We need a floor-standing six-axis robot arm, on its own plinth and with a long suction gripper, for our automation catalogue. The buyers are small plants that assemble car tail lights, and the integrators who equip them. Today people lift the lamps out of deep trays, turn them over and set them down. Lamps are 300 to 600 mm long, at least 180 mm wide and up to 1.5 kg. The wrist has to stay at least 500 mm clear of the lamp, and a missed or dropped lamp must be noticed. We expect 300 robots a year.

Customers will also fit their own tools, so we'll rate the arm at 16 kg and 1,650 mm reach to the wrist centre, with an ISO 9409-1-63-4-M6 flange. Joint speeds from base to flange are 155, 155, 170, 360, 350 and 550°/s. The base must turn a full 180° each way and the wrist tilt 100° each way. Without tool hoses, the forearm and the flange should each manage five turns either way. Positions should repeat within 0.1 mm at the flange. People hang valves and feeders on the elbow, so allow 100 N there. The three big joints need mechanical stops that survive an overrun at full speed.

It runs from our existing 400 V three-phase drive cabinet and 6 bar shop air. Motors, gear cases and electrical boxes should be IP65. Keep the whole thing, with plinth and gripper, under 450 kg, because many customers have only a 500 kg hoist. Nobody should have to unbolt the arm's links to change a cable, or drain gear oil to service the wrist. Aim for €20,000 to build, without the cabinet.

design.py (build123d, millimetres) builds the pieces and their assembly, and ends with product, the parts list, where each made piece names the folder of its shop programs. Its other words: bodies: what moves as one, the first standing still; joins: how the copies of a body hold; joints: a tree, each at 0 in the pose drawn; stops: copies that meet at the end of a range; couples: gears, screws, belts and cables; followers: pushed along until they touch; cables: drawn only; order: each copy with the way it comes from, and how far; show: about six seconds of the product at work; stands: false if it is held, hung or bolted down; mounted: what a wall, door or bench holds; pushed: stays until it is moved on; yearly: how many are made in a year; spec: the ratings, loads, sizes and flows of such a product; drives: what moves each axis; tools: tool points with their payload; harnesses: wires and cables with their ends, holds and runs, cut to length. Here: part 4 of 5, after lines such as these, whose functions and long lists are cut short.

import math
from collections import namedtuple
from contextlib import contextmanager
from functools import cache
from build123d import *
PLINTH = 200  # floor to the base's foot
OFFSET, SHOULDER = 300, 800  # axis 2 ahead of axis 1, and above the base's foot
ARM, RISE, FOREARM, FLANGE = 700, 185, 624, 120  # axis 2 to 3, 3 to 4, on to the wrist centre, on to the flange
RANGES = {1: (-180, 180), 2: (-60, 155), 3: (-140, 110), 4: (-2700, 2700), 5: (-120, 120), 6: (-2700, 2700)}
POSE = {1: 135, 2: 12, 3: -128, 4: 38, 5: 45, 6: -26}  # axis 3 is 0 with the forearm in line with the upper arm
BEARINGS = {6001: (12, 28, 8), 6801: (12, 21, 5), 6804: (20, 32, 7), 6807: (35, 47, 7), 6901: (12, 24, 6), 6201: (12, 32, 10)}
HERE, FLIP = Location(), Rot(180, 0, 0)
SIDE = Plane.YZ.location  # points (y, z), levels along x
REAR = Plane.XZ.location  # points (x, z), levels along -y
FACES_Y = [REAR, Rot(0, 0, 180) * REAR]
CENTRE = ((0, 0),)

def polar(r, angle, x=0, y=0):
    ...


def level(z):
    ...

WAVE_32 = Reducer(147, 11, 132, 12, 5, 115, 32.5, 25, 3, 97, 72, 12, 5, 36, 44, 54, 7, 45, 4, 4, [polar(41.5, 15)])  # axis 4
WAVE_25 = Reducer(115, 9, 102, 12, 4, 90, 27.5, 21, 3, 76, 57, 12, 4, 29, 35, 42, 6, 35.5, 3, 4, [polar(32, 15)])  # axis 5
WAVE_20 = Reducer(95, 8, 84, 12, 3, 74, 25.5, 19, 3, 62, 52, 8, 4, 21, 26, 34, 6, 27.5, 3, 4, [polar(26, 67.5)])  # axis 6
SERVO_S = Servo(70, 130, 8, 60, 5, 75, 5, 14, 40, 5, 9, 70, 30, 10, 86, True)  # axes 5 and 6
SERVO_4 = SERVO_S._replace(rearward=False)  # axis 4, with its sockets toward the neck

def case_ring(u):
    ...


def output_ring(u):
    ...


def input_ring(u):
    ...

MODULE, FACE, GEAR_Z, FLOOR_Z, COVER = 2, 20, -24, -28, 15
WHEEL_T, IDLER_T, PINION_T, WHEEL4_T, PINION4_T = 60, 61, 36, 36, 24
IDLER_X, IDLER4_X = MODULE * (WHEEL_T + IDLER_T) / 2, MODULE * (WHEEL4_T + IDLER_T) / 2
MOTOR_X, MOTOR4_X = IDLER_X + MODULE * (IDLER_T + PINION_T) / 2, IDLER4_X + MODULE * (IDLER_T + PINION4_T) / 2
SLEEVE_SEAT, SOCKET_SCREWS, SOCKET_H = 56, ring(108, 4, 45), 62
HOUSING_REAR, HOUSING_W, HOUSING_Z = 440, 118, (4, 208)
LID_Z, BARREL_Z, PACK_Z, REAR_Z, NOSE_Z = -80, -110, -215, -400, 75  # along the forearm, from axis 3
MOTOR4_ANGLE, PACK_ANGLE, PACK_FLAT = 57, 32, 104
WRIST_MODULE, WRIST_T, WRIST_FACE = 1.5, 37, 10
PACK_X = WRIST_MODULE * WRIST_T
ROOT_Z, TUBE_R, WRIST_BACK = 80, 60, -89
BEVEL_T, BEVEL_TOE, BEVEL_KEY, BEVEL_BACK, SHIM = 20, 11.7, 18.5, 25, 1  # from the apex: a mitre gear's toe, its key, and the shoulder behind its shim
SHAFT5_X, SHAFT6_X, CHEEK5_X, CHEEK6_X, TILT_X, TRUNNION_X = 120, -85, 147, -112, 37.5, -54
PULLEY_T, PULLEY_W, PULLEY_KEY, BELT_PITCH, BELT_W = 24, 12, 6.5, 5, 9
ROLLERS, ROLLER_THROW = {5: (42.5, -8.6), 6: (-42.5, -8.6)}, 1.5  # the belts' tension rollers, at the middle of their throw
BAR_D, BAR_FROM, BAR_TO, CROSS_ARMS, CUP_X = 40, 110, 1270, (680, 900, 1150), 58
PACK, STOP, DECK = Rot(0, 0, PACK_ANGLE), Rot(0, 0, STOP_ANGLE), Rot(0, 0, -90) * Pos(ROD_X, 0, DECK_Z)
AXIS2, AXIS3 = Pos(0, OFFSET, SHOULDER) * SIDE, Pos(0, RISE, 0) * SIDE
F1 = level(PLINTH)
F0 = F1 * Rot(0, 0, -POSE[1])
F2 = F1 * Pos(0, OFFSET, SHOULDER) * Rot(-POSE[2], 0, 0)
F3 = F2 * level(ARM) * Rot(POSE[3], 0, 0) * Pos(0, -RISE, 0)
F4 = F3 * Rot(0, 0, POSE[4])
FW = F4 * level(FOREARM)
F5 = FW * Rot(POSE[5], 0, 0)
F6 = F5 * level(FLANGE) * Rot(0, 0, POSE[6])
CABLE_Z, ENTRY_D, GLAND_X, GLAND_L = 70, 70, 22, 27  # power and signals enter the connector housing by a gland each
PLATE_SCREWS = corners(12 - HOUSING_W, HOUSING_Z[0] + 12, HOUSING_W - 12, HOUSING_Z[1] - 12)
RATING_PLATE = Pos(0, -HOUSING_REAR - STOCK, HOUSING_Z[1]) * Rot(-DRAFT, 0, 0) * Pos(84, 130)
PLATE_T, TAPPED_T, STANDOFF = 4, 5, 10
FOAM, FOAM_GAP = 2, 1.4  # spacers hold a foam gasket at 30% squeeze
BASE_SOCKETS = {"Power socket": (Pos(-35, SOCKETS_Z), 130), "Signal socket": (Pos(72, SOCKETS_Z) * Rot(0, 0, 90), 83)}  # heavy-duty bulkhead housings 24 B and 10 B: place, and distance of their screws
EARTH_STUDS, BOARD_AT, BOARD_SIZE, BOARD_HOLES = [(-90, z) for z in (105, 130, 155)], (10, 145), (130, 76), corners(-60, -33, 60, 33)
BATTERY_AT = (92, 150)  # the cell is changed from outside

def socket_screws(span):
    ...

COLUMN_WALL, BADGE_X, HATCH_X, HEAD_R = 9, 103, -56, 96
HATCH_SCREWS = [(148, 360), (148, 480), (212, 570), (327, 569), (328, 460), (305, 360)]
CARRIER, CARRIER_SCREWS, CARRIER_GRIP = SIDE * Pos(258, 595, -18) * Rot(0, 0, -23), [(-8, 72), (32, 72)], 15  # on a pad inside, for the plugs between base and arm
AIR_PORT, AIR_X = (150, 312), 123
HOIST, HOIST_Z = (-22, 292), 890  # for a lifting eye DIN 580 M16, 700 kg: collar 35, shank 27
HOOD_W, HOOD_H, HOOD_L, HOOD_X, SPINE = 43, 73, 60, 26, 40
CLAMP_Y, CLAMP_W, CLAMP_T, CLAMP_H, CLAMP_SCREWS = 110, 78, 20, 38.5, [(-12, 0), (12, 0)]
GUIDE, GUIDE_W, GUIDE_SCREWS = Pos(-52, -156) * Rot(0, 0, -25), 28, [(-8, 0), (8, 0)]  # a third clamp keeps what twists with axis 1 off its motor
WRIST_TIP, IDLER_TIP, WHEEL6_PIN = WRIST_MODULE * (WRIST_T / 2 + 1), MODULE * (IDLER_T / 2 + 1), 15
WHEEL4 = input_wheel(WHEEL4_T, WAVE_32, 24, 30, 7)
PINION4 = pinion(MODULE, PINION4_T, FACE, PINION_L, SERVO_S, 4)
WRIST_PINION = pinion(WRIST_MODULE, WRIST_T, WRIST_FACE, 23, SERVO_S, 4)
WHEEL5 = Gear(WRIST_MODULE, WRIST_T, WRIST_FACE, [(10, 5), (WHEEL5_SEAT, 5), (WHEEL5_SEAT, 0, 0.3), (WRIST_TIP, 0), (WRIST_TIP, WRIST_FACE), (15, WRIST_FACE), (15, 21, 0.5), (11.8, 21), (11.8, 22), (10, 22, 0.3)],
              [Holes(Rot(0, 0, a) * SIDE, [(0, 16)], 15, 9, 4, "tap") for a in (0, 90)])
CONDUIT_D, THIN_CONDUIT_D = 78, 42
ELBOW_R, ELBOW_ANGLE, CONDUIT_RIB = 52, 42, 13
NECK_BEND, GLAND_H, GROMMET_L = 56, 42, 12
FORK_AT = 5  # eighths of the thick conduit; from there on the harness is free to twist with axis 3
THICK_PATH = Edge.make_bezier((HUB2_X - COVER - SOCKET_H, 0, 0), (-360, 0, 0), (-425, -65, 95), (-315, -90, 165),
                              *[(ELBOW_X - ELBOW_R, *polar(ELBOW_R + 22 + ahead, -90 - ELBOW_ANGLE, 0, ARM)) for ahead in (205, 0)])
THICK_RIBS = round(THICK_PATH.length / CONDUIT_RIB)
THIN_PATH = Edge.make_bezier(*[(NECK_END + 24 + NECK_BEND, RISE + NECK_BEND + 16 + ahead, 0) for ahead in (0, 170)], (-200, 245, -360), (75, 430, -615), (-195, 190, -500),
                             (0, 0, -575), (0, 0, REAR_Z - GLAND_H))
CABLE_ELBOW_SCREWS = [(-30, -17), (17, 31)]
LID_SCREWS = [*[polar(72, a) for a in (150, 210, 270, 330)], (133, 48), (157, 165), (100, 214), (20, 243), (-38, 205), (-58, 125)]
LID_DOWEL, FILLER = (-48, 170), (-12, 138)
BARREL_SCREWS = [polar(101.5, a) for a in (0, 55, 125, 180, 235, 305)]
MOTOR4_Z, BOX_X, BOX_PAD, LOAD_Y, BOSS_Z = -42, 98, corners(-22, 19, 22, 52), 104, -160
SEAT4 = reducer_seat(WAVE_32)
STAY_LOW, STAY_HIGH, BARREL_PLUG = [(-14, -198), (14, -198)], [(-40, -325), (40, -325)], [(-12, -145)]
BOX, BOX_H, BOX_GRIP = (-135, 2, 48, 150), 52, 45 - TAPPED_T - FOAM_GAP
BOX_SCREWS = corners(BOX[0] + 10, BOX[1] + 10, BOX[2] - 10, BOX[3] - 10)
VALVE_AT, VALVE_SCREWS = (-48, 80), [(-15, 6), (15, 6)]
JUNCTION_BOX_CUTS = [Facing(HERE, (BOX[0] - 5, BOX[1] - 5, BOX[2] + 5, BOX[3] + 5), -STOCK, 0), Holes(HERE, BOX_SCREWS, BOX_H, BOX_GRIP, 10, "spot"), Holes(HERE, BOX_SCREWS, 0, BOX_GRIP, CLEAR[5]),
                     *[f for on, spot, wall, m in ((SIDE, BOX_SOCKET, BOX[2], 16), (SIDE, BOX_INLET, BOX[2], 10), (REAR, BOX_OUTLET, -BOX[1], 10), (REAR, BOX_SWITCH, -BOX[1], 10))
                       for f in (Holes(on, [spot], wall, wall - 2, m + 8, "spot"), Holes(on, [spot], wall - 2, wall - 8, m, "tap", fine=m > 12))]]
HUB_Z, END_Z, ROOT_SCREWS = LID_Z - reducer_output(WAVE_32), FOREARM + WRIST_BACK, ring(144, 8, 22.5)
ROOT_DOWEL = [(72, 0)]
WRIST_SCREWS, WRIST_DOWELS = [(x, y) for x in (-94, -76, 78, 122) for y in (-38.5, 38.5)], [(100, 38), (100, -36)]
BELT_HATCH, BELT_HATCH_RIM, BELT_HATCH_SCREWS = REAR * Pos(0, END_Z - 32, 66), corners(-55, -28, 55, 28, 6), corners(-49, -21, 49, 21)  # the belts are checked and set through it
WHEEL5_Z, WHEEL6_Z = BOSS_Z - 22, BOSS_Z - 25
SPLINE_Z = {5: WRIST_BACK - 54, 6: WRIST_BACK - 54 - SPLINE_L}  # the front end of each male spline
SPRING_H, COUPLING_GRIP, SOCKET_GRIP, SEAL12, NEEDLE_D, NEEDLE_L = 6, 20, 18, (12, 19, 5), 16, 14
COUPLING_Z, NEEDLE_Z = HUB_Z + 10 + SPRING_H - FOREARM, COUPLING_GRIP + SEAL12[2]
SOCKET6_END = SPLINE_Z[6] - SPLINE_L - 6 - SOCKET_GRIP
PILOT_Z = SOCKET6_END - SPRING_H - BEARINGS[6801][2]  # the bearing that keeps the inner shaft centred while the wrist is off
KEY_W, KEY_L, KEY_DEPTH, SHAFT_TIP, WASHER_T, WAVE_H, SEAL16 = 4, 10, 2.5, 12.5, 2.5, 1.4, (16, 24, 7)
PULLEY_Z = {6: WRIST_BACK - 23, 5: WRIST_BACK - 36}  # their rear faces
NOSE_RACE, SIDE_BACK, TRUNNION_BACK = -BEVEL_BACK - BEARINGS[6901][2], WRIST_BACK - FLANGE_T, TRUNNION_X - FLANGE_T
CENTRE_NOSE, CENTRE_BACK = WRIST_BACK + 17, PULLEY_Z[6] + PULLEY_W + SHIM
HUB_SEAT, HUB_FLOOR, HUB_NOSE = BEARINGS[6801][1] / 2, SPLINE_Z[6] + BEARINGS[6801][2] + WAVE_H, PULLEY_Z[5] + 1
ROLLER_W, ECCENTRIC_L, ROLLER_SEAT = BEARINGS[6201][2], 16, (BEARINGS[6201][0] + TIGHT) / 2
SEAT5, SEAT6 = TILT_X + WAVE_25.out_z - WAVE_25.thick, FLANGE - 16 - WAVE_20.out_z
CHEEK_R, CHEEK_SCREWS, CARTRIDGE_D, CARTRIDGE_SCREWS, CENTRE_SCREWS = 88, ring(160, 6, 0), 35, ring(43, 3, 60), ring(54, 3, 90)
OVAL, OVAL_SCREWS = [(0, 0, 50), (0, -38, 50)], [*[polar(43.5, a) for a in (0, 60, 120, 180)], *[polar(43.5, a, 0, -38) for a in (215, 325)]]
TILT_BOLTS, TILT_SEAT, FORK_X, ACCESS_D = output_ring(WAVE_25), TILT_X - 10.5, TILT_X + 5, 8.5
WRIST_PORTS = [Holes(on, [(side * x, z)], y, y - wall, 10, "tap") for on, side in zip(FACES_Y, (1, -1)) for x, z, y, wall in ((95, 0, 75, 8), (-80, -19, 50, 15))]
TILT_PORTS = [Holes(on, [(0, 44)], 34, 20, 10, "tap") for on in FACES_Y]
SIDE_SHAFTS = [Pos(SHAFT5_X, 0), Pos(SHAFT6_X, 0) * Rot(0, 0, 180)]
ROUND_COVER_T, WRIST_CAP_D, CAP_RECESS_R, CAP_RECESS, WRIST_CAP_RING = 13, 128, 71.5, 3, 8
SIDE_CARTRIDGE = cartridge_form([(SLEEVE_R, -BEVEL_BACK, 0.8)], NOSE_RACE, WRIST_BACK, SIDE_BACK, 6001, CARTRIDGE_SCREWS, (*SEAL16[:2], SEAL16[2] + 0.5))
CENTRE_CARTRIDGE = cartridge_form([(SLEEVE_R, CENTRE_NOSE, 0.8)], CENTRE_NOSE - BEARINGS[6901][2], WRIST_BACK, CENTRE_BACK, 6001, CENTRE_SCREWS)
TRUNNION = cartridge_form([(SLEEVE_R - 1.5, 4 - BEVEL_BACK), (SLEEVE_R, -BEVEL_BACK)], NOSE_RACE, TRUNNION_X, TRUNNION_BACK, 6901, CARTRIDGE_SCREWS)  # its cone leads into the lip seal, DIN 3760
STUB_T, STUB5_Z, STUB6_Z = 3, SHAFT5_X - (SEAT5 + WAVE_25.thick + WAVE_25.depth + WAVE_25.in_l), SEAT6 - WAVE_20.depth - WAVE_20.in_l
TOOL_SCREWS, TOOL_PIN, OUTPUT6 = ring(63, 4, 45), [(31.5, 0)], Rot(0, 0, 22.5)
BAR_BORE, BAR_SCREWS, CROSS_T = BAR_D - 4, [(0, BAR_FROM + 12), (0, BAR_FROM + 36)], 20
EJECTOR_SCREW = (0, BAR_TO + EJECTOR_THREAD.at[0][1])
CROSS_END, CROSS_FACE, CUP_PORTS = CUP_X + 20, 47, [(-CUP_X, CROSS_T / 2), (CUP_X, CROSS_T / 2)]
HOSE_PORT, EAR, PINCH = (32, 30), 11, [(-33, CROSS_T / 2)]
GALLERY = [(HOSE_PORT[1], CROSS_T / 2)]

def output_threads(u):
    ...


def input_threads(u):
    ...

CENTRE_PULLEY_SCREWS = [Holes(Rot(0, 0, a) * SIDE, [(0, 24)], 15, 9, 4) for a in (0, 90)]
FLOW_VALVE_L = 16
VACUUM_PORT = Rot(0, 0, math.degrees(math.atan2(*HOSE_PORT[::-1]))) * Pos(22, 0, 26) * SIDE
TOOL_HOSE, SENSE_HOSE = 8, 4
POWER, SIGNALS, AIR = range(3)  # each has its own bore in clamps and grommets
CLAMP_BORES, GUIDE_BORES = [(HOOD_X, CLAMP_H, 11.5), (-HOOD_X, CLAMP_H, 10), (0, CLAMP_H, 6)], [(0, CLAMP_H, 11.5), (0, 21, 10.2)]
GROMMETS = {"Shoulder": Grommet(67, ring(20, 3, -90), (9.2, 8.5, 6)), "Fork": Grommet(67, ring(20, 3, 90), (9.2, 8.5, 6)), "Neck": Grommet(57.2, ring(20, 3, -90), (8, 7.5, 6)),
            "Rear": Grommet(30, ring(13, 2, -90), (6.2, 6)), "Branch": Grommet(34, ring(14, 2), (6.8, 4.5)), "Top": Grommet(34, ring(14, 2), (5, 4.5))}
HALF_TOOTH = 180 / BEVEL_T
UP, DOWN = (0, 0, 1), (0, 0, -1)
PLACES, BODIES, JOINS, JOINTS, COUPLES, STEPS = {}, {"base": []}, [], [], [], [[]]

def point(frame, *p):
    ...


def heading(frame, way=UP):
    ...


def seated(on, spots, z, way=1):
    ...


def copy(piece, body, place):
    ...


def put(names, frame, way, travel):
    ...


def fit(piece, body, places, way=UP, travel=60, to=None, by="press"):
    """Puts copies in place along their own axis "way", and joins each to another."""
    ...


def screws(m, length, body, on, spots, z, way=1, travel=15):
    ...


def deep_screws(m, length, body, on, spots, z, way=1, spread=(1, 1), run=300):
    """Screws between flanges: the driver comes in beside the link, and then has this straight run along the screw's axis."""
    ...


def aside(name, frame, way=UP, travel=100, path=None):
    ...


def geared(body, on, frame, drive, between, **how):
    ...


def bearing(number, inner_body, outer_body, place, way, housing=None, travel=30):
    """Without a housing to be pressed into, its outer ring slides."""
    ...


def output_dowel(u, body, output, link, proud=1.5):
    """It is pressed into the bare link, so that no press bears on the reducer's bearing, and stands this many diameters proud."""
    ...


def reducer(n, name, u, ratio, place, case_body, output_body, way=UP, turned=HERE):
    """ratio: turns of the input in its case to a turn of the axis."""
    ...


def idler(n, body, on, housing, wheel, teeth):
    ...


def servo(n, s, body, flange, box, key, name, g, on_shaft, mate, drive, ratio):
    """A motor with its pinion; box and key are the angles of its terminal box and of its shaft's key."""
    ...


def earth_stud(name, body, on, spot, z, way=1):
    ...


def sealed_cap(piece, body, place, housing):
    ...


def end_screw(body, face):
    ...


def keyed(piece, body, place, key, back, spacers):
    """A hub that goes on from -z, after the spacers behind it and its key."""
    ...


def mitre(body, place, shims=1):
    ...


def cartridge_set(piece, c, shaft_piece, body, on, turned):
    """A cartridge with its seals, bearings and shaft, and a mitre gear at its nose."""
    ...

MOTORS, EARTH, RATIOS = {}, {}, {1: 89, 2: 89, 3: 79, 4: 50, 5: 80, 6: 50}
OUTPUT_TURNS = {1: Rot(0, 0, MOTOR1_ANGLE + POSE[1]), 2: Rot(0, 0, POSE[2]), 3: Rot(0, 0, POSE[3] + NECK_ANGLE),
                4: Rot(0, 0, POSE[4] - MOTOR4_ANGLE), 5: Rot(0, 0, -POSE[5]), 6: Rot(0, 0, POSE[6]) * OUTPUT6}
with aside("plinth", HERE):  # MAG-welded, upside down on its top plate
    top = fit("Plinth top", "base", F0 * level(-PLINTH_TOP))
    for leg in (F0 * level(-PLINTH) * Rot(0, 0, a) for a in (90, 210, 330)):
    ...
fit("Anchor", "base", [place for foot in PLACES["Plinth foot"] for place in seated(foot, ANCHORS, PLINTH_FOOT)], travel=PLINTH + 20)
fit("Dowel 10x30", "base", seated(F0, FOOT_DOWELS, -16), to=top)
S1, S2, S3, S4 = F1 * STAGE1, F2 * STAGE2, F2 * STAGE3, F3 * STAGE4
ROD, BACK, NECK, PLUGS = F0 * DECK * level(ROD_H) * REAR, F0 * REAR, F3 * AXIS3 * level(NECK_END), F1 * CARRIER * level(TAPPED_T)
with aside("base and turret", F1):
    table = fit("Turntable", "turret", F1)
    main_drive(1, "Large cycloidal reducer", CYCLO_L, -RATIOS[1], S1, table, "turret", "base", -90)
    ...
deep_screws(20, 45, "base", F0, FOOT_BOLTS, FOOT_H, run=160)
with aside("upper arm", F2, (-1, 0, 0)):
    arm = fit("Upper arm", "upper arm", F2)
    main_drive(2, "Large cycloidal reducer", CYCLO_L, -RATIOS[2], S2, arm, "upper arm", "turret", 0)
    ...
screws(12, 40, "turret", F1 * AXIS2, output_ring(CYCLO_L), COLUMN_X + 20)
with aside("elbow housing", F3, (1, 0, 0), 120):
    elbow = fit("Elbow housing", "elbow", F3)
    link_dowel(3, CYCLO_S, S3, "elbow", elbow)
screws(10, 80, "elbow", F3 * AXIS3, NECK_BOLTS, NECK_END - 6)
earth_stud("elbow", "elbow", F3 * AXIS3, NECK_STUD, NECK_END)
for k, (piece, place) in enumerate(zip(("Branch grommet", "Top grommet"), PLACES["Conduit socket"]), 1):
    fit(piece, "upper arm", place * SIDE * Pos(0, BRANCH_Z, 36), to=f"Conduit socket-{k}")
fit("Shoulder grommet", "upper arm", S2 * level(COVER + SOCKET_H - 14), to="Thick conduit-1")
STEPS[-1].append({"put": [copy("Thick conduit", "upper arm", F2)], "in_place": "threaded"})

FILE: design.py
fork = copy("Fork grommet", "upper arm", F2 * Plane(THICK_PATH @ (FORK_AT / 8), z_dir=THICK_PATH % (FORK_AT / 8)).location * level(-GROMMET_L / 2))
STEPS[-1].append({"put": [fork], "path": [heading(F2, tuple(THICK_PATH @ ((k + 1) / 8) - THICK_PATH @ (k / 8))) for k in (*range(FORK_AT, 8), 7)]})  # pushed down the conduit
JOINS.append([fork, "Thick conduit-1", "press"])
bend = fit("Conduit elbow", "upper arm", S3 * level(COVER + SOCKET_H) * Rot(0, 0, ELBOW_ANGLE), to="Conduit socket-2")
for place in PLACES["Conduit socket"]:
    for side in (1, -1):
        fit("Dog point screw", "upper arm", seated(place * SIDE, [(0, SOCKET_H - 7)], side * (CONDUIT_D / 2 + 6.2), side), travel=15)
fit("Neck grommet", "elbow", NECK * level(-6 - GROMMET_L), to=elbow)
neck = fit("Cable elbow", "elbow", NECK)
screws(4, 16, "elbow", NECK, CABLE_ELBOW_SCREWS, 6)
for side in (-1, 1):
    JOINS.append([copy("Plug strap", "turret", F1 * CARRIER * Pos(0, side * HOOD_L / 2)), "Plug carrier-1", "tie"])
    STEPS[-1].append({"put": JOINS[-1][:1], "in_place": "tied"})
STEPS[-1].append({"put": [copy("Hatch", "turret", F1 * SIDE * level(HATCH_X - PLATE_T))], "path": [[-2, 0, 0], [0, 300, 0]]})
for place in seated(F1 * SIDE, HATCH_SCREWS, HATCH_X - PLATE_T, -1):  # a spanner reaches them behind the arm's tail
    STEPS[-1].append({"put": [copy("Hex bolt M6x12", "turret", place)], "path": [[-20, 0, 0], [0, 300, 0]]})

unit = S4 * level(SEAT4) * FLIP
reducer(4, "Strain wave unit 32", WAVE_32, -RATIOS[4], unit, "elbow", "forearm", turned=OUTPUT_TURNS[4])
screws(5, 20, "elbow", unit, case_ring(WAVE_32), WAVE_32.thick)
with aside("forearm hub", F4):
    root = fit("Forearm hub", "forearm", F4)
    middle_ring = bearing(6804, "shaft 5", "forearm", F4 * level(HUB_Z + 3), UP, root)
    output_dowel(WAVE_32, "forearm", unit * OUTPUT_TURNS[4], root)
    fit("Dowel 6x16", "forearm", seated(F4, ROOT_DOWEL, ROOT_Z - 8), to=root)
screws(5, 20, "forearm", F4, output_ring(WAVE_32), HUB_Z + 10)
forearm = fit("Forearm", "forearm", F4)
deep_screws(6, 25, "forearm", F4, ROOT_SCREWS, ROOT_Z + 12)
wheel = fit("Wheel 4", "input 4", S4 * level(GEAR_Z))
screws(4, 18, "input 4", S4, input_ring(WAVE_32), GEAR_Z + WHEEL4.cuts[0].z1)
middle = idler(4, "elbow", S4 * Pos(IDLER4_X, 0), elbow, wheel, WHEEL4_T)
servo(4, SERVO_4, "elbow", S4 * Pos(MOTOR4_X, 0, MOTOR4_Z) * FLIP, -90, 180 / PINION4_T, "Pinion 4", PINION4, level(MOTOR4_Z - GEAR_Z - FACE), middle, "idler 4", IDLER_T / PINION4_T)

SPUN = Rot(0, 0, HALF_TOOTH)
LINE = FW * SPUN
with aside("long shafts", FW, travel=800):
    coupling = fit("Shaft coupling", "shaft 5", FW * level(COUPLING_Z))
    fit("Needle bearing", "shaft 5", FW * level(COUPLING_Z + NEEDLE_Z), DOWN, to=coupling)
    fit("Lip seal 12", "shaft 5", FW * level(COUPLING_Z + NEEDLE_Z) * FLIP, to=coupling)
    tail = fit("Outer shaft tail", "shaft 5", LINE, DOWN, to=coupling)
    outer = fit("Outer shaft", "shaft 5", LINE, to=coupling)
    socket = fit("Spline socket 5", "shaft 5", LINE, to=outer)
    front_race = bearing(6801, "shaft 6", "shaft 5", FW * level(PILOT_Z), UP, socket, 80)
    inner = fit("Inner shaft", "shaft 6", LINE, DOWN, 660)
    fit("Wave spring 12", "shaft 6", FW * level(SOCKET6_END - SPRING_H), travel=80)
    fit("Spline socket 6", "shaft 6", LINE, travel=80, to=inner)
    fit("Wave spring 20", "shaft 5", FW * level(COUPLING_Z - SPRING_H), DOWN, 240)
fit("Lip seal 20", "input 4", S4 * level(GEAR_Z + FACE - 7), travel=120, to=wheel)  # over a fitting sleeve, which covers the tail's holes
fit("Dowel 6x16", "elbow", seated(F3, [LID_DOWEL], LID_Z + 8, -1), to=elbow)
lid = fit("Gear lid", "elbow", F3, DOWN)
screws(6, 20, "elbow", F3, LID_SCREWS, LID_Z - 9, -1)
fit("Filler plug", "elbow", seated(F3, [FILLER], LID_Z - 20, -1))
rear_race = bearing(6804, "shaft 5", "elbow", F3 * level(BOSS_Z), DOWN, lid)
wheel5_place, lag = F4 * SPUN * level(WHEEL5_Z), POSE[4] + HALF_TOOTH - PACK_ANGLE
wheels = {5: fit("Wheel 5", "shaft 5", wheel5_place, DOWN)}  # each shaft is pushed back on its spring until the holes meet
for f in WHEEL5.cuts:
    fit("Dog point screw", "shaft 5", seated(wheel5_place * f.on, f.at, f.z0 + 1), travel=15)
last_race = bearing(6801, "shaft 6", "shaft 5", wheel5_place, DOWN, wheels[5])
wheel6_place = F4 * SPUN * level(WHEEL6_Z) * FLIP
wheels[6] = fit("Wheel 6", "shaft 6", wheel6_place)
fit("Spring pin", "shaft 6", wheel6_place * REAR * Pos(0, WHEEL6_PIN, -11), travel=30, to=inner)
JOINS.extend([[rear_race, tail, "press"], [middle_ring, tail, "press"], *[[race, inner, "press"] for race in (front_race, last_race)]])
fit("Motor barrel", "elbow", F3 * PACK, DOWN, 120)
screws(5, 16, "elbow", F3 * PACK, BARREL_SCREWS, BARREL_Z - 7, -1)
for on in FACES_Y:
    fit("Oil plug", "elbow", seated(F3 * PACK * on, BARREL_PLUG, PACK_FLAT))
for n, side, on_shaft in ((5, 0, level(PACK_Z - WHEEL5_Z - WRIST_FACE)), (6, 180, level(PACK_Z - WHEEL6_Z + WRIST_FACE) * FLIP)):
    servo(n, SERVO_S, "elbow", F3 * PACK * Rot(0, 0, side) * Pos(PACK_X, 0, PACK_Z) * FLIP, -90, lag - side, "Wrist pinion", WRIST_PINION, on_shaft, wheels[n], f"shaft {n}", 1)

# The wrist plugs in with its two splines. For a change of belts it comes off after eight screws, and no gear room is opened.
with aside("wrist", FW, travel=120):
    wrist = fit("Wrist body", "forearm", FW)
    unit, crown = FW * SIDE * level(SEAT5 + WAVE_25.thick) * FLIP, FW * SIDE * level(SHAFT5_X) * FLIP
    with aside("tilting housing", FW, travel=150):
        tilt = fit("Tilting housing", "tilting housing", F5)
        output_dowel(WAVE_25, "tilting housing", unit * OUTPUT_TURNS[5], tilt, 1)  # short enough to pass the fork
        trunnion_race = bearing(6807, "forearm", "tilting housing", F5 * SIDE * level(-TILT_X + 5), DOWN, tilt)
        fit("Lip seal 35", "tilting housing", F5 * SIDE * level(-TILT_X - 2), DOWN, to=tilt)
        for f in TILT_PORTS:
            fit("Flush plug", "tilting housing", seated(F5 * f.on, f.at, f.z0))
    with aside("unit 5", unit, DOWN, 130):
        reducer(5, "Strain wave unit 25", WAVE_25, RATIOS[5], unit, "forearm", "tilting housing", DOWN, OUTPUT_TURNS[5])
        fit("Input stub 5", "input 5", crown, DOWN)
        screws(3, 8, "input 5", crown, input_ring(WAVE_25), STUB5_Z - STUB_T, -1)
        crown5 = mitre("input 5", crown)
    screws(4, 16, "forearm", unit, case_ring(WAVE_25), 0, -1)
    screws(4, 18, "tilting housing", F5 * SIDE, TILT_BOLTS, TILT_SEAT, -1, 140)
    fit("Blanking plug", "tilting housing", seated(F5 * SIDE, TILT_BOLTS[1:6], -TILT_X - 1), DOWN, 100, tilt)  # these counterbores open into the gear room
    fit("Access plug", "forearm", seated(FW * SIDE * Rot(0, 0, 45), TILT_BOLTS, TRUNNION_X + 1), DOWN, 80, wrist)
    for f in WRIST_PORTS:
        fit("Flush plug", "forearm", seated(FW * f.on, f.at, f.z0))
    unit = F5 * level(SEAT6)
    with aside("unit 6", F5):
        reducer(6, "Strain wave unit 20", WAVE_20, -RATIOS[6], unit, "tilting housing", "tool flange", turned=OUTPUT_TURNS[6])
        fit("Input stub 6", "input 6", F5, DOWN)
        screws(3, 8, "input 6", F5, input_ring(WAVE_20), STUB6_Z - STUB_T, -1)
        crown6 = mitre("input 6", F5)
    screws(3, 14, "tilting housing", unit, case_ring(WAVE_20), WAVE_20.thick)
    across = F5 * SIDE * SPUN
    with aside("trunnion", across, DOWN, 120):
        sleeve, inner_gear = cartridge_set("Trunnion", TRUNNION, "Cross shaft", "cross shaft", FW * SIDE, across)
        outer_gear = mitre("cross shaft", across * level(SHAFT6_X), 2)
    JOINS.append([trunnion_race, sleeve, "press"])
    screws(4, 12, "forearm", FW * SIDE, CARTRIDGE_SCREWS, TRUNNION_BACK, -1)
    geared("cross shaft", "tilting housing", across, "input 6", (inner_gear, crown6), ratio=1)
    side_pulleys = {}
    for n, on, mate, drive in ((5, FW * SIDE_SHAFTS[0], crown5, "input 5"), (6, FW * SIDE_SHAFTS[1], outer_gear, "cross shaft")):
        body, face = f"side shaft {n}", on * SPUN * level(PULLEY_Z[n])
        with aside(body, on, DOWN):
            sleeve, side_gear = cartridge_set("Side cartridge", SIDE_CARTRIDGE, f"Side shaft {n}", body, on, on * SPUN)
        screws(4, 12, "forearm", on, CARTRIDGE_SCREWS, SIDE_BACK, -1)
        side_pulleys[n] = keyed("Pulley", body, face, PULLEY_KEY, PULLEY_W, [SIDE_BACK - PULLEY_Z[n] - PULLEY_W])
        end_screw(body, face * FLIP)
        geared(body, "forearm", on, drive, (side_gear, mate), ratio=1)
    centre = LINE * level(PULLEY_Z[5] + PULLEY_W) * FLIP
    with aside("centre shaft", FW, DOWN):
        bar = fit("Centre shaft", "shaft 6", LINE)
        races = [bearing(6801, "shaft 6", "shaft 5", LINE * level(SPLINE_Z[6]), UP, travel=100)]
        fit("Shaft spacer 32", "shaft 6", LINE * level(HUB_FLOOR - WAVE_H), travel=100)
        fit("Wave washer 21", "shaft 5", LINE * level(HUB_FLOOR - WAVE_H), travel=100)
        with aside("spline hub", FW):
            centre5 = fit("Centre pulley", "shaft 5", centre)
            races.append(bearing(6801, "shaft 6", "shaft 5", centre * level(5), DOWN, centre5))
            fit("Spline hub", "shaft 5", LINE, DOWN)
            for f in CENTRE_PULLEY_SCREWS:
                fit("Dog point screw", "shaft 5", seated(centre * f.on, f.at, f.z0 + 1), travel=15)
        centre6 = keyed("Pulley", "shaft 6", LINE * level(PULLEY_Z[6] + PULLEY_W) * FLIP, PULLEY_KEY, PULLEY_W, [6])
        fit("Shim", "shaft 6", LINE * level(CENTRE_BACK - SHIM))
        races.append(bearing(6001, "shaft 6", "forearm", FW * level(CENTRE_BACK), UP))
        for piece, body in (("Shaft spacer 13", "shaft 6"), ("Wave washer 28", "forearm")):
            fit(piece, body, FW * level(CENTRE_BACK + BEARINGS[6001][2]))
        sleeve = fit("Centre cartridge", "forearm", FW)
        races.append(bearing(6901, "shaft 6", "forearm", FW * level(CENTRE_CARTRIDGE.race), UP, sleeve))
        end_screw("shaft 6", LINE * level(CENTRE_NOSE))
        JOINS.extend([race, bar, "press"] for race in races)
    screws(4, 12, "forearm", FW, CENTRE_SCREWS, SIDE_BACK, -1, 90)
    # Each belt slips slack over its pulleys, and its roller is then set to 40 N in the span.
    for n, z, middle in ((6, PULLEY_Z[6] + PULLEY_W // 2, centre6), (5, PULLEY_Z[5] + PULLEY_W // 2, centre5)):
        belt, stand_off = copy(f"Belt {n}", "forearm", FW * level(z)), WRIST_BACK - z - ROLLER_W // 2
        STEPS[-1].append({"put": [belt], "in_place": "wound"})
        geared(f"shaft {n}", "elbow", F3 * level(BOSS_Z), f"side shaft {n}", (middle, side_pulleys[n]), belt=belt)
        on = FW * Pos(*ROLLERS[n], WRIST_BACK - stand_off) * FLIP
        fit(f"Roller spacer {stand_off}", "forearm", on * Pos(ROLLER_THROW, 0, -stand_off))
        with aside(f"roller {n}", on, travel=60):
            eccentric = fit("Belt eccentric", "forearm", on)
            rings = copy("Bearing 6201 inner", "forearm", on), copy("Bearing 6201 outer", f"roller {n}", on)
            put(rings, on, DOWN, 30)
            JOINS.append([rings[0], eccentric, "press"])
        fit(f"Hex bolt M6x{5 * round((stand_off + ECCENTRIC_L + 12) / 5)}", "forearm", on * Pos(ROLLER_THROW, 0, ECCENTRIC_L), travel=70)
        geared(f"roller {n}", "forearm", on, f"side shaft {n}", (rings[1], side_pulleys[n]), belt=belt, crossed=True)
    fit("Dowel 6x16", "forearm", seated(FW, WRIST_DOWELS, WRIST_BACK + 8, -1), to=wrist)
deep_screws(5, 20, "forearm", F4, WRIST_SCREWS, END_Z - 10, -1, (0, 1))
fit("Belt cover", "forearm", F4 * BELT_HATCH)
screws(4, 12, "forearm", F4 * BELT_HATCH, BELT_HATCH_SCREWS, 3)

with aside("dowelled flange", F6, travel=60):
    tool_flange = fit("Tool flange", "tool flange", F6)
    output_dowel(WAVE_20, "tool flange", F5 * level(SEAT6) * OUTPUT_TURNS[6], tool_flange)
    fit("Dowel 6x16", "tool flange", seated(F6, TOOL_PIN, -8), to=tool_flange)
screws(4, 18, "tool flange", F6 * OUTPUT6, output_ring(WAVE_20), -5)
CHEEK5_ON = FW * SIDE * level(CHEEK5_X)
with aside("round cover", CHEEK5_ON, travel=60):
    fit("Wrist cap", "forearm", CHEEK5_ON)
    fit(f"O-ring {WRIST_CAP_D}", "forearm", CHEEK5_ON * level(WRIST_CAP_RING))
    fit("Round cover", "forearm", CHEEK5_ON)
screws(4, 12, "forearm", FW * SIDE, CHEEK_SCREWS, CHEEK5_X + 5)
fit("Oval cover", "forearm", FW * SIDE * level(CHEEK6_X - 5), DOWN)
screws(4, 12, "forearm", FW * SIDE, OVAL_SCREWS, CHEEK6_X - 5, -1)

BOX_FLOOR = F3 * SIDE * level(BOX_X + TAPPED_T)
BOX_ON, VALVE_ON = BOX_FLOOR * level(FOAM_GAP), BOX_FLOOR * Pos(*VALVE_AT)
fit("Box plate", "elbow", F3 * SIDE * level(BOX_X))
screws(6, 16, "elbow", BOX_FLOOR, BOX_PAD, 0)
fit("Valve", "elbow", VALVE_ON)
screws(4, 22, "elbow", VALVE_ON, VALVE_SCREWS, 18)
fit("Box gasket", "elbow", BOX_FLOOR)
fit("Gasket spacer", "elbow", seated(BOX_FLOOR, BOX_SCREWS, 0))
with aside("junction box", BOX_ON):
    fit("Junction box", "elbow", BOX_ON)
    for piece, f in zip(("User socket", "Air fitting", "Hose fitting", "Vacuum switch"), JUNCTION_BOX_CUTS[4::2]):
        fit(piece, "elbow", seated(BOX_ON * f.on, f.at, f.z0))
screws(5, 45, "elbow", BOX_ON, BOX_SCREWS, BOX_GRIP)

fit("Rating plate", "base", F0 * RATING_PLATE, travel=15, to="Connector housing-1", by="glue")
with aside("rear cover", F3, DOWN, 240):
    fit("Rear cover", "elbow", F3 * PACK)
    gland = fit("Conduit gland", "elbow", seated(F3, CENTRE, REAR_Z, -1))
    fit("Rear grommet", "elbow", F3 * level(REAR_Z - 10 - GROMMET_L), to=gland)
    for on in FACES_Y:
        fit("Cover stay", "elbow", F3 * PACK * on * level(PACK_FLAT))
        screws(5, 12, "elbow", F3 * PACK * on, STAY_HIGH, PACK_FLAT + PLATE_T)
for on in FACES_Y:
    screws(5, 12, "elbow", F3 * PACK * on, STAY_LOW, PACK_FLAT + PLATE_T)
STEPS[-1].append({"put": [copy("Thin conduit", "elbow", F3)], "in_place": "threaded"})
JOINS.extend([["Thick conduit-1", bend, "snap"], ["Thin conduit-1", neck, "press"], ["Thin conduit-1", gland, "press"]])
PANEL = BACK * level(HOUSING_REAR + FOAM_GAP)
BOARD = PANEL * Pos(*BOARD_AT, -STANDOFF) * FLIP
fit("Panel gasket", "base", BACK * level(HOUSING_REAR))
fit("Gasket spacer", "base", seated(BACK, PLATE_SCREWS, HOUSING_REAR))
with aside("connector plate", PANEL):
    fit("Connector plate", "base", PANEL)
    for piece, (on, span) in BASE_SOCKETS.items():
        fit(piece, "base", PANEL * on * level(TAPPED_T))
        screws(4, 10, "base", PLACES[piece][0], socket_screws(span), 5)
    fit("Battery holder", "base", seated(PANEL, [BATTERY_AT], TAPPED_T))
    fit("Board spacer", "base", seated(BOARD, BOARD_HOLES, -STANDOFF))
    fit("Connection board", "base", BOARD)
    screws(3, 16, "base", BOARD, BOARD_HOLES, 1.6)
    for name, spot in zip(("socket", "plate", "screens"), EARTH_STUDS):
        earth_stud(name, "base", PANEL, spot, 0, -1)
screws(6, 16, "base", PANEL, PLATE_SCREWS, TAPPED_T)
fit("Hoist plug", "turret", seated(F1, [HOIST], HOIST_Z))
fit("Hose fitting", "turret", seated(F1 * SIDE, [AIR_PORT], AIR_X))
sealed_cap("Shoulder cap", "turret", F1 * AXIS2 * level(BADGE_X), column)

fit("Gripper adapter", "tool flange", F6)
screws(6, 20, "tool flange", F6, TOOL_SCREWS, 12)
# The first cross arm's cups, which every lamp covers, have no flow valves: with either of them open its gallery stays under 0.1 bar of vacuum.
# The switch is tapped there and set to 0.5 bar, and a lamp that is held gives 0.8.
with aside("gripper", F6):
    bar = fit("Gripper bar", "tool flange", F6)
    for z in CROSS_ARMS:
        on = F6 * level(z)
        fit("Cross arm", "tool flange", on, travel=BAR_TO - z + 10, to=bar, by="clamp")
        screws(6, 20, "tool flange", on * SIDE, PINCH, EAR)
        for side in (-1, 1):
            fit("Port plug", "tool flange", seated(on * SIDE, GALLERY, side * CROSS_END, side))
        fit("Sense fitting" if z == CROSS_ARMS[0] else "Air fitting", "tool flange", seated(on, [HOSE_PORT], 0, -1))
        fit("Air fitting", "tool flange", seated(on, [HOSE_PORT], CROSS_T))
        fit("Cup nipple" if z == CROSS_ARMS[0] else "Flow valve", "tool flange", seated(on * REAR, CUP_PORTS, -CROSS_FACE, -1))
        fit("Suction cup", "tool flange", seated(on * REAR, CUP_PORTS, -CROSS_FACE - FLOW_VALVE_L, -1))
    fit("Ejector", "tool flange", F6 * level(BAR_TO))
    screws(6, 12, "tool flange", F6 * REAR, [EJECTOR_SCREW], BAR_D / 2)
screws(6, 16, "tool flange", F6 * REAR, BAR_SCREWS, BAR_D / 2)
for piece, body, place, tube in (("Forearm tie", "forearm", F4 * level(190) * Rot(0, 0, -50), forearm), *[("Bar tie", "tool flange", F6 * level(z) * Rot(0, 0, 180), bar) for z in (260, 560, 1030)]):
    JOINS.append([copy(piece, body, place), tube, "tie"])  # for the tool's hoses
    STEPS[-1].append({"put": JOINS[-1][:1], "in_place": "tied"})
for rib in (7, THICK_RIBS - 2):
    way = THICK_PATH % (rib / THICK_RIBS)
    JOINS.append([copy("Conduit band", "upper arm", F2 * Plane(THICK_PATH @ (rib / THICK_RIBS), way.cross(Vector(0, 1, 0)), way).location), "Thick conduit-1", "tie"])
    STEPS[-1].append({"put": JOINS[-1][:1], "in_place": "tied"})


# ---------------------------------------------------------------- wiring
# Rails, all from the controller's cabinet, whose two-channel stop circuit takes away torque and brake supply:
#   X1  motors 1 to 3: 400 V, 5.5 A (14 A at the peak torque), and 4 to 6: 1.5 A (4.5 A peak), each from its own drive, with PE;
#       brakes: 24 V, 0.8 A and 0.4 A, from the drives' brake outputs; each motor's phases are twisted together, and so are its brake's wires
#       each drive is fused in the cabinet, trips on its motor's winding sensor, and limits its current to the reducer's peak torque (1.6 A on axis 6)
#   X2  1 to 22, encoders: 5 V, 0.6 A, through the connection board; each has a screened, twisted data pair, and a wire for its winding sensor
#       a 3.6 V cell of 8.5 Ah keeps the turn counts for 2.7 years at 60 uA an encoder, and the controller reads its voltage
#       23 to 26, by the user cable: gripper valve, 24 V, 0.1 A, from an output; vacuum switch, to an input
#   PE  from X1's own contact to the connector plate, and from there by bonding wires to a stud on connector housing, base, turret, upper arm and elbow
# Power and signals have a harness each in the base and in the arm. All four are finished and tested on the bench, and meet at two plug pairs behind the column's hatch.
#   The power pair's 10 B hoods have modular frames: two 8-pole modules, 500 V 16 A, take the phases (1 to 16), a 17-pole one, 160 V 10 A,
#   takes the motors' earths, the brakes and the drain wire (17 to 33), and the frame's leading contact (34) the bonding wire.
# Every branch ends in a potted cuff, on which its plug seals.
# Screens: under its sleeve each of the four has a served screen of tinned copper, clamped all round in its plugs and, for the base's two, in its own EMC gland.
#   The power screen's drain wire goes on to the drives by X1's contact 37; the data pairs' go through the board to the plate and to X2.
# Twist: the stretches that lie along axes 1, 2 and 3 take up to 620, 470 and 465 degrees a metre each way. So the wires are loose, fine-stranded and of PTFE,
#   and bear 1,300 and more; the thin data pairs bear 690. All are clamped untwisted with their axes at mid-travel. The air hose is free to turn in its bores.
# Air: 6 bar into the column, up with the harness to the valve, and on to the ejector, whose vacuum goes to the cups and back to the switch.
POWER_CORES = [("U", "brown"), ("V", "black"), ("W", "grey"), ("PE", "green-yellow"), ("BRAKE+", "red"), ("BRAKE-", "blue")]
ENCODER_CORES = [("+5V", "red", 0.1), ("GND", "black", 0.1), ("VBAT", "pink", 0.01), ("DP{}", "green", 0.01), ("DN{}", "yellow", 0.01), ("TEMP{}", "white", 0.01), ("SCREEN", "grey", 0)]
DATA_PINS = (4, 5, 7)
TRUNK = [(net.format(n), colour) for n in RANGES for net, colour, amps in ENCODER_CORES[3:5]] + [(f"TEMP{n}", "white") for n in RANGES] + [("5V_IN", "red"), ("GND", "black"), ("CELL_SENSE", "pink"), ("SCREEN", "grey")]
USER_CORES = [("+24V", "brown"), ("VALVE", "white"), ("0V", "blue"), ("SENSOR", "black")]
X1, X2 = (PLACES[piece][0] * level(-18) for piece in BASE_SOCKETS)
X1_PITCH, X1_EARTH = 6.7, (52, 0, 0)  # the power insert's four rows of contacts, and its earth screw
PHASE_POLES, PAIR_POLES = 16, 34  # of the power pair


def end(on, by, frame, *at, out=UP, row=(1, 0, 0), **more):
    return {"on": on, "by": by, "at": point(frame, *at), "out": heading(frame, out), "row": heading(frame, row), **more}


def fitting_end(kind, k, inside=False):
    return end(f"{kind} fitting-{k}", "fitting", PLACES[f"{kind} fitting"][k - 1], 0, 0, -6 if inside else 22, out=DOWN if inside else UP)


def earth_end(name, angle):
    return end(EARTH[name][0], "ring M5", EARTH[name][1], out=(*polar(1, angle), 0), row=UP)


def pair_end(lane, poles, side, mate):
    return {"by": f"heavy-duty {poles}", "mates": f"{mate}.pair", "body": "turret", "amps": 10, "keyed": "coding pins",
            "at": point(PLUGS, CLAMP_BORES[lane][0], 0, CLAMP_H), "out": heading(PLUGS, (0, side, 0)), "row": heading(PLUGS)}


def motor_ends(lane, axes):
    return {f"{'ME'[lane]}{n}": end(MOTORS[n][0], ("M17 7", "M12 8")[lane], MOTORS[n][2][lane], keyed="numbered sleeve") for n in axes}


def air_line(name, after, length, start, finish):
    return {"name": name, "after": after, "ends": {"in": start, "out": finish}, "runs": [["in", length, "out"]], "cables": [{"kind": "PU hose 6x4", "d": 6, "from": "in", "to": "out"}]}


def grommets(lane, names):
    return {name.lower(): hold(PLACES[f"{name} grommet"][0], (*GROMMETS[name].spots[lane], GROMMET_L / 2), UP, by=f"{name} grommet-1") for name in names}


def clamp_hold(lane, k):
    return hold(PLACES["Cable clamp"][k - 1], (CLAMP_BORES[lane][0], 0, CLAMP_H), (0, 1, 0), by=f"Cable clamp-{k}")


def base_holds(lane):
    return {"gland": hold(PLACES["Cable gland"][lane], (0, 0, GLAND_L - 6), DOWN, by=f"Cable gland-{lane + 1}"), "clamp": clamp_hold(lane, 1),
            "guide": hold(PLUGS * GUIDE, (0, 0, GUIDE_BORES[lane][1]), (0, 1, 0), by="Guide clamp-1")}


def arm_holds(lane):
    return {"clamp": clamp_hold(lane, 2), **grommets(lane, GROMMETS)}


def hold(frame, at, along, **more):
    return {"at": point(frame, *at), "along": heading(frame, along), **more}


def via(frame, *spots):
    return [point(frame, *spot) for spot in spots]


def following(frame, path, count, last, offset=(0, 0, 0)):
    return via(frame, *[path @ (k / count) + Vector(offset) for k in range(1, last)])


def sleeved(*run, duct=None):
    return {"via": list(run), "cover": "braid", **({"in": duct} if duct else {})}


def contact(name, n, k, each):
    """Contact k of axis n. X1 begins with axis 1, a plug pair with axis 2, and each motor's plug has its own. The power pair's modules take the phases first."""
    return {"X1": ("X1", each * (n - 1) + k), "pair": ("pair", each * (n - 2) + k),
            "modules": ("pair", 3 * (n - 2) + (k if k <= 3 else PHASE_POLES + k - 3))}.get(name, (f"{name}{n}", k))


def wire(net, start, finish, size, colour, amps=0):
    return [net, "{}.{}".format(*start), "{}.{}".format(*finish), f"{size} mm2 PTFE flex 600 V {colour}", amps]


def motor_wires(axes, start, finish):
    return [wire(f"{net}{n}", contact(start, n, k, 6), contact(finish, n, k, 6), *((0.34, colour, 0.8 if n < 4 else 0.4) if k > 4 else (0.75, colour, 5.5 * (k < 4)) if n < 4 else (0.5, colour, 1.5 * (k < 4))))
            for n in axes for k, (net, colour) in enumerate(POWER_CORES, 1)]


def bonding(*ends):
    return [wire("PE", a, b, 2.5, "green-yellow") for a, b in zip(ends, ends[1:])]


def encoder_wires(axes, start, finish):
    return [wire(net.format(n), contact(start, n, k, 7), contact(finish, n, k, 7), 0.14, colour, amps) for n in axes for k, (net, colour, amps) in enumerate(ENCODER_CORES, 1) if k not in DATA_PINS]


def data_pairs(axes, start, finish):
    return [{"kind": "2x0.14 screened PTFE robot cable, twisted pair with drain wire", "d": 2.6, "from": contact(start, n, 0, 7)[0], "to": contact(finish, n, 0, 7)[0],
             "cores": [[net.format(n), str(contact(start, n, k, 7)[1]), str(contact(finish, n, k, 7)[1]), colour, amps] for k, (net, colour, amps) in enumerate(ENCODER_CORES, 1) if k in DATA_PINS]} for n in axes]


def user_wires(start, finish):
    return [wire(net, (start[0], start[1] + k), (finish[0], finish[1] + k), 0.14, colour, 0.1) for k, (net, colour) in enumerate(USER_CORES, 1)]


def up_axis_1(x, twisted, still):
    return [sleeved("gland", twisted, *via(F0, (2 * x, -120, 60), (1.2 * x, -35, 50), (x, 0, 100), (x, 0, 300)), *via(F1, (-x, 25, 358)), "guide"),
            sleeved("guide", still, "clamp"), sleeved("clamp", CLAMP_Y - HOOD_L, "pair")]

def along_arm(dy, *lengths):
    """From the plug pair through axes 2 and 3 to the rear cover, with the branches toward motors 2 and 3."""
    shoulder = [via(F1, (30, OFFSET + 2.5 * dy, 750), *[(x, OFFSET + dy, SHOULDER + dz) for x in (-20, -100, -190)]) for dz in (3, -9)]
    return [sleeved("pair", CLAMP_Y - HOOD_L, "clamp"), sleeved("clamp", lengths[0], *shoulder[0], "shoulder"), sleeved("clamp", lengths[1], *shoulder[1], "branch"),
            sleeved("shoulder", lengths[2], *following(F2, THICK_PATH, 24, 3 * FORK_AT, (0, dy, 0)), "fork", duct="Thick conduit-1"), sleeved("fork", lengths[3], *THROUGH_THICK[FORK_AT + 1:], "top"),
            sleeved("fork", lengths[4], *THROUGH_THICK[FORK_AT + 1:], *via(S3, (0, dy, 0), (0, dy, -100)), "neck"),
            sleeved("neck", lengths[5], *via(F3, (-55, 187, -dy / 2), (-28, 200, -dy / 2), (-8, 232, -dy / 2)), *following(F3, THIN_PATH, 30, 30, (-dy / 2, 0, 0)), "rear", duct="Thin conduit-1")]


def to_wrist_motors(kind, way, length):
    return [sleeved("rear", length, *via(F3 * PACK * Rot(0, 0, side), (8, 8 * way, -380), (35, 14 * way, -368), (82, 15 * way, -385)), f"{kind}{n}") for n, side in ((5, 0), (6, 180))]


THROUGH_THICK = via(F2, *[THICK_PATH @ (k / 8) for k in range(9)]) + via(S3, (12, 11, 114), (0, 0, 85))
ARM_AXES, OUTLET = range(2, 7), (-20, RISE, 20)
PAIR_PE, PAIR_DRAIN, PAIR_USER = ("pair", PAIR_POLES), ("pair", 32), ("pair", 35)
HARNESSES = [
    {"name": "Base power", "after": EARTH["housing"][0], "holds": base_holds(POWER),
     "ends": {"X1": end("Power socket-1", "screw", X1, out=DOWN, pins={str(1 + k): point(X1, X1_PITCH * (k // 4 - 5.5), X1_PITCH * (k % 4 - 1.5), 0) for k in range(37)}),
              "pair": pair_end(POWER, PAIR_POLES, -1, "Arm power"), **motor_ends(POWER, [1]),
              **{name: earth_end(name, angle) for name, angle in (("plate", 0), ("base", 90), ("turret", -60))}},
     "runs": [sleeved("X1", 232, "gland"), ["plate", 260, *via(F0, (-40, -310, 85)), "gland"], ["gland", 200, *via(F0, (-GLAND_X, -195, CABLE_Z)), "base"], *up_axis_1(-10, 722, 98),
              ["turret", 322, *via(F1, (65, 118, 320), (55, 125, 400), (40, 165, 464)), "clamp"], sleeved("clamp", 160, *via(F1, (45, 255, 510), (55, 292, 535), (25, 296, 535)), "M1")],
     "wires": [*motor_wires([1], "X1", "M"), *motor_wires(ARM_AXES, "X1", "modules"), *bonding(("base", 1), ("plate", 1), ("turret", 1), PAIR_PE), wire("DRAIN", ("X1", 37), PAIR_DRAIN, 0.75, "white")]},
    {"name": "Base signals", "after": EARTH["housing"][0], "holds": {"fan": hold(PLACES["Cable gland"][SIGNALS], (0, 0, GLAND_L + 36), DOWN), **base_holds(SIGNALS)},
     "ends": {"X2": end("Signal socket-1", "screw", X2, 0, -10, 0, out=DOWN, pins={str(len(TRUNK) + k): point(X2, 5 * k - 12.5, -10, 0) for k in range(1, 5)}),
              "pair": pair_end(SIGNALS, 39, -1, "Arm signals"), **motor_ends(SIGNALS, [1]),
              **{f"J{n}": {"board": "Connection board-1", "ref": f"J{n}", "keyed": "numbered sleeve"} for n in RANGES}},
     "runs": [sleeved("X2", 195, "fan"), *[sleeved(f"J{n}", 200, "fan") for n in RANGES], sleeved("fan", 42, "gland"), *up_axis_1(10, 715, 58),
              sleeved("clamp", 160, *via(F1, (50, 208, 525), (72, 245, 525), (52, 280, 515)), "E1")],
     "wires": [*encoder_wires([1], "J", "E"), *encoder_wires(ARM_AXES, "J", "pair"), *user_wires(("X2", len(TRUNK)), PAIR_USER)],
     "cables": data_pairs([1], "J", "E") + data_pairs(ARM_AXES, "J", "pair")},
    {"name": "Arm power", "after": EARTH["elbow"][0], "holds": arm_holds(POWER),
     "ends": {"pair": pair_end(POWER, PAIR_POLES, 1, "Base power"), **motor_ends(POWER, ARM_AXES), "arm": earth_end("upper arm", 60), "elbow": earth_end("elbow", 30)},
     "runs": [*along_arm(9, 402, 388, 470, 450, 640, 1050), ["branch", 250, *via(S2, (25, 100, 40), (90, 105, 28)), "arm"], ["neck", 195, *via(F3, OUTLET), "elbow"],
              sleeved("branch", 195, *via(S2, (0, 85, 50), (35, 100, 75), (80, 78, 91)), "M2"), sleeved("top", 235, *via(S3, (25, -95, 50), (80, -135, 75), (135, -132, 90)), "M3"),
              sleeved("neck", 225, *via(F3, OUTLET, (15, 205, 32), (29, 245, 18), (31, 258, -2)), "M4"), *to_wrist_motors("M", -1, 165)],
     "wires": [*motor_wires(ARM_AXES, "modules", "M"), *bonding(PAIR_PE, ("arm", 1), ("elbow", 1)), wire("DRAIN", PAIR_DRAIN, ("M6", 7), 0.75, "white")]},
    {"name": "Arm signals", "after": EARTH["elbow"][0], "holds": arm_holds(SIGNALS),
     "ends": {"pair": pair_end(SIGNALS, 39, 1, "Base signals"), **motor_ends(SIGNALS, ARM_AXES), "user": end("User socket-1", "M12 4", PLACES["User socket"][0], 0, 0, 16)},
     "runs": [*along_arm(-9, 382, 368, 470, 445, 645, 1050), sleeved("neck", 335, *via(F3, OUTLET, (30, 190, 80), (105, 165, 112)), "user"),
              sleeved("branch", 200, *via(S2, (14, 80, 55), (45, 95, 95), (90, 78, 122)), "E2"), sleeved("top", 255, *via(S3, (12, -95, 58), (75, -130, 98), (135, -120, 122)), "E3"),
              sleeved("neck", 220, *via(F3, OUTLET, (12, 205, 44), (24, 242, 40), (37, 251, 25)), "E4"), *to_wrist_motors("E", 1, 175)],
     "wires": encoder_wires(ARM_AXES, "pair", "E") + user_wires(PAIR_USER, ("user", 0)), "cables": data_pairs(ARM_AXES, "pair", "E")},
    {"name": "Air", "after": EARTH["elbow"][0], "ends": {"in": fitting_end("Hose", 2, True), "out": fitting_end("Air", 1)},
     "holds": {"low": clamp_hold(AIR, 1), "high": clamp_hold(AIR, 2), **grommets(AIR, ("Shoulder", "Fork", "Neck"))},
     "runs": [["in", 275, *via(F1, (85, 135, 325), (65, 125, 400), (45, 165, 470)), "low", 2 * CLAMP_Y, "high", 400, *via(F1, (35, OFFSET, 760), *[(x, OFFSET, SHOULDER + 13) for x in (-20, -100, -190)]), "shoulder"],
              {"via": ["shoulder", 465, *following(F2, THICK_PATH, 24, 3 * FORK_AT), "fork"], "in": "Thick conduit-1"},
              ["fork", 645, *THROUGH_THICK[FORK_AT + 1:], *via(S3, (12, 0, 0), (12, 0, -100)), "neck", 345, *via(F3, OUTLET, (30, 190, 80), (85, 165, 112)), "out"]],
     "cables": [{"kind": "PU hose 6x4", "d": 6, "from": "in", "to": "out"}]},
    {"name": "Signals", "after": "Connection board-1",
     "ends": {"J7": {"board": "Connection board-1", "ref": "J7"},
              "X2": end("Signal socket-1", "screw", X2, 0, 7, 0, out=DOWN, pins={str(1 + 2 * i + j): point(X2, 5 * i - 25, 5 + 5 * j, 0) for i in range(len(TRUNK) // 2) for j in range(2)})},
     "runs": [["J7", 175, "X2"]],
     "cables": [{"kind": "22x0.14 screened cable, twisted pairs", "d": 7.5, "from": "J7", "to": "X2", "cores": [[net, str(k), str(k), colour, 0.6 if net in ("5V_IN", "GND") else 0.01] for k, (net, colour) in enumerate(TRUNK, 1)]}]},
    {"name": "Battery", "after": "Connection board-1",
     "ends": {"cell": end("Battery holder-1", "lead", PLACES["Battery holder"][0], 0, 0, -8, out=DOWN), "BT1": {"board": "Connection board-1", "ref": "BT1"}},
     "runs": [["cell", 90, "BT1"]], "wires": [["CELL", "cell.1", "BT1.1", "AWG24 red", 0.01], ["GND", "cell.2", "BT1.2", "AWG24 black", 0.01]]},
    {"name": "Earth", "after": EARTH["socket"][0], "ends": {"stud": earth_end("socket", 0), "X1": end("Power socket-1", "screw", X1, *X1_EARTH, out=DOWN, pins={"PE": point(X1, *X1_EARTH)})},
     "runs": [["stud", 135, "X1"]], "wires": [["PE", "stud.1", "X1.PE", "2.5 mm2 green-yellow"]]},
    {"name": "Housing earth", "after": EARTH["housing"][0], "ends": {"housing": earth_end("housing", 60), "plate": earth_end("screens", 0)},
     "runs": [["housing", 280, "plate"]], "wires": bonding(("housing", 1), ("plate", 1))},
    {"name": "Valve", "after": "Valve-1",
     "ends": {"coil": end("Valve-1", "lead", VALVE_ON, 11, -24, 16, out=(1, 0, 0), row=UP), "socket": end("User socket-1", "solder", PLACES["User socket"][0], 0, 0, -6, out=DOWN),
              "switch": end("Vacuum switch-1", "lead", PLACES["Vacuum switch"][0], 0, 0, -6, out=DOWN)},
     "runs": [["coil", 125, "socket"], ["switch", 190, "socket"]],
     "wires": [["VALVE", "coil.1", "socket.2", "AWG24 white", 0.1], ["0V", "coil.2", "socket.3", "AWG24 blue", 0.1],
               ["+24V", "switch.1", "socket.1", "AWG26 brown", 0.02], ["0V", "switch.2", "socket.3", "AWG26 blue", 0.02], ["SENSOR", "switch.3", "socket.4", "AWG26 black", 0.01]]},
    *[air_line(name, "Valve-1", length, end("Valve-1", "fitting", VALVE_ON, 22 * side, 0, 12, out=(side, 0, 0), row=UP), fitting_end(kind, 1, True))
      for name, kind, side, length in (("Valve inlet", "Air", 1, 88), ("Valve outlet", "Hose", -1, 90))],
    *[air_line(f"Vacuum {k}", "Ejector-1", CROSS_ARMS[k] - CROSS_ARMS[k - 1] - CROSS_T - 43, fitting_end("Air", 2 * k), fitting_end("Air", 2 * k + 1)) for k in (1, 2)],
    air_line("Vacuum 3", "Ejector-1", 125, fitting_end("Air", 6), end("Ejector-1", "fitting", F6 * level(BAR_TO) * VACUUM_PORT))]
# The cell's supply hose and the tool's two hoses hang in loose loops. The ranges are the bare robot's; with this gripper on, the program keeps
# axis 4 within 60 degrees and axis 6 within 210 of the pose drawn
TIED = [(BAR_D + TOOL_HOSE) / 2 + 0.2, 0, 0]
ALONG_ARM = [("elbow", F3, (70, -110, 0), UP), ("forearm", PLACES["Forearm tie"][0], (TUBE_R + TOOL_HOSE / 2 + 0.2, 0, 0), UP),
             ("forearm", F4, (74, 0, 280), (0, 0.6, 0.8)), ("forearm", F4, (40, 66, 390), (-0.3, 0.1, 1)), ("forearm", F4, (20, 105, 700), (0, 0.1, 1)), ("tool flange", F6, (-20, 130, 20), (0, -0.6, 0.8)),
             ("tool flange", F6, (-40, 10, 170), (0.05, -0.3, 1)), *[("tool flange", tie, TIED, UP) for tie in PLACES["Bar tie"][:2]]]


def beside(x, y, z):
    """Where the thin hose lies against the thick one."""
    r = math.hypot(x, y) - (TOOL_HOSE - SENSE_HOSE) / 2
    return *polar(r, math.degrees(math.atan2(y, x) - (TOOL_HOSE + SENSE_HOSE) / 2 / r)), z


HOSES = [{"d": d, "finish": "#2a62d4 plastic", "through": [[body, point(frame, *at), heading(frame, way)] for body, frame, at, way in spots]} for d, spots in (
    (TOOL_HOSE, [("turret", PLACES["Hose fitting"][1], (0, 0, 22), UP), ("base", F1, (245, 135, 195), (0.2, -0.6, -0.8)), ("base", F1, (262, -80, 135), (0, -1, -0.15)),
                 ("base", F1, (190, -330, -40), (-0.2, -0.7, -0.6)), ("base", F1, (150, -620, 4 - PLINTH), (0, -1, 0))]),
    (TOOL_HOSE, [("elbow", PLACES["Hose fitting"][0], (0, 0, 22), UP), *ALONG_ARM, ("tool flange", F6, (-34, -8, CROSS_ARMS[0]), UP), ("tool flange", F6, (-34, -8, CROSS_ARMS[1] + CROSS_T), UP),
                 ("tool flange", PLACES["Bar tie"][2], TIED, UP), ("tool flange", F6, (-34, -4, CROSS_ARMS[2]), UP), ("tool flange", F6, (-56, 0, BAR_TO + 50), UP), ("tool flange", F6, (0, 0, BAR_TO + 58), DOWN)]),
    (SENSE_HOSE, [("elbow", PLACES["Vacuum switch"][0], (0, 0, 26), UP), *[(body, frame, beside(*at), way) for body, frame, at, way in ALONG_ARM],
                  ("tool flange", F6, (-2, 28, 610), (0.6, 0.2, 0.8)), ("tool flange", PLACES["Sense fitting"][0], (0, 0, 18), DOWN)]))]

# ---------------------------------------------------------------- parts list
RED, PITCH, FINE_PITCH = "#b3121b paint", {3: 0.5, 4: 0.7, 5: 0.8, 6: 1, 8: 1.25, 10: 1.5, 12: 1.75, 16: 2, 20: 2.5}, 1.5
IRON, DUCTILE, CAST_AL, AL, SHEET, SHAFT, TEMPERED = "cast iron", "ductile iron", "aluminium A356", "aluminium 6061-T6", "mild steel S235", "steel C45", "alloy steel 42CrMo4"
MADE = [
    (SHEET, "#c3c7c9 paint", ["Plinth top", "Plinth side", "Plinth end", "Plinth foot"]),
    (IRON, RED, ["Base", "Counterweight"]),
    (DUCTILE, RED, ["Turntable", "Column"]),
    (CAST_AL, RED, ["Connector housing", "Upper arm", "Elbow housing", "Gear lid", "Motor barrel", "Rear cover", "Junction box", "Forearm", "Wrist body", "Tilting housing"]),
    (AL, RED, ["Gear cover", "Round cover", "Oval cover", "Belt cover", "Forearm hub"]),
    (SHEET, RED, ["Hatch", "Motor guard", "Box plate"]),
    (SHEET, "zinc steel", ["Connector plate", "Plug carrier"]),
    (SHEET, "blackened steel", ["Stop finger"]),
    (SHEET, "#a98a55 paint", ["Cover stay"]),
    (SHAFT, "blackened steel", ["Stop plate", "Stop post"]),
    (SHAFT, RED, ["Stop upright"]),
    (SHAFT, "steel", ["Idler pin", "Cable sleeve", "Outer shaft", "Shaft coupling", "Belt eccentric", "Side cartridge", "Centre cartridge", "Trunnion", "Input stub 5", "Input stub 6",
                      "Side shaft 5", "Side shaft 6", "Cross shaft"]),
    ("hardened shaft steel", "steel", ["Inner shaft", "Outer shaft tail"]),
    (TEMPERED, "steel", ["Centre shaft", "Spline hub", "Spline socket 5", "Spline socket 6"]),
    ("case-hardening steel 16MnCr5", "steel", ["Input wheel", "Idler", "Pinion", "Wheel 4", "Pinion 4", "Wheel 5", "Wheel 6", "Wrist pinion"]),
    (TEMPERED, "blackened steel", ["Tool flange", "Stop dog", "Stop rod"]),
    (AL, "#1c1c1e paint", ["Conduit socket"]),
    (AL, "aluminium", ["Name plate", "Rating plate", "Gripper adapter", "Gripper bar", "Cross arm"]),
    ("acetal (POM)", "#8496b4 plastic", ["Shoulder cap"]),
    ("acetal (POM)", "black plastic", ["Wrist cap"]),
    ("PA12", RED, ["Cable elbow"]),
    ("foam", "black rubber", ["Panel gasket", "Box gasket"]),
    ("FR4", "green plastic", ["Connection board"])]
MADE_NAMES = [name for material, finish, names in MADE for name in names]


def thread_pitch(f):
    return FINE_PITCH if f.fine else PITCH.get(f.d, 0)


def threads(*features):
    return [{"male": False, "d": f.d, "pitch": thread_pitch(f), "from": point(f.on, *spot, f.z0), "to": point(f.on, *spot, f.z1)} for f in features for spot in f.at]


def stud(m, length, fine=False):
    return [{"male": True, "d": m, "pitch": FINE_PITCH if fine else PITCH[m], "from": [0, 0, 0], "to": [0, 0, -length]}]


def bought(name, material, finish, grams, **more):
    return {"bought": name, "material": material, "finish": finish, "grams": grams, **more}


def reducer_pieces(piece, u, name, grams):
    return {f"{piece} case": bought(name, "alloy steel", RED, grams[0]),
            f"{piece} output": bought(name, "alloy steel", "bright steel", grams[1], threads=threads(output_threads(u))),
            f"{piece} input": bought(name, "alloy steel", "bright steel", grams[2], threads=threads(input_threads(u)))}


def servo_pieces(piece, name, grams):
    name = f"AC servo motor 400 V, {name}, with 24 V spring brake, absolute multi-turn encoder, winding sensor and shaft seal"
    return {piece: bought(name, "aluminium", "black paint", grams[0]), f"{piece} rotor": bought(name, "steel", "bright steel", grams[1])}


STANDARDS = {"Screw": "ISO4762", "Button screw": "ISO7380", "Hex bolt": "ISO4017", "Set screw": "ISO4026", "Dowel": "ISO2338"}
PIECES = {name: {"folder": "cap" if name == "Shoulder cap" else name.lower().replace(" ", "_"), "material": material, "finish": finish} for material, finish, names in MADE for name in names}
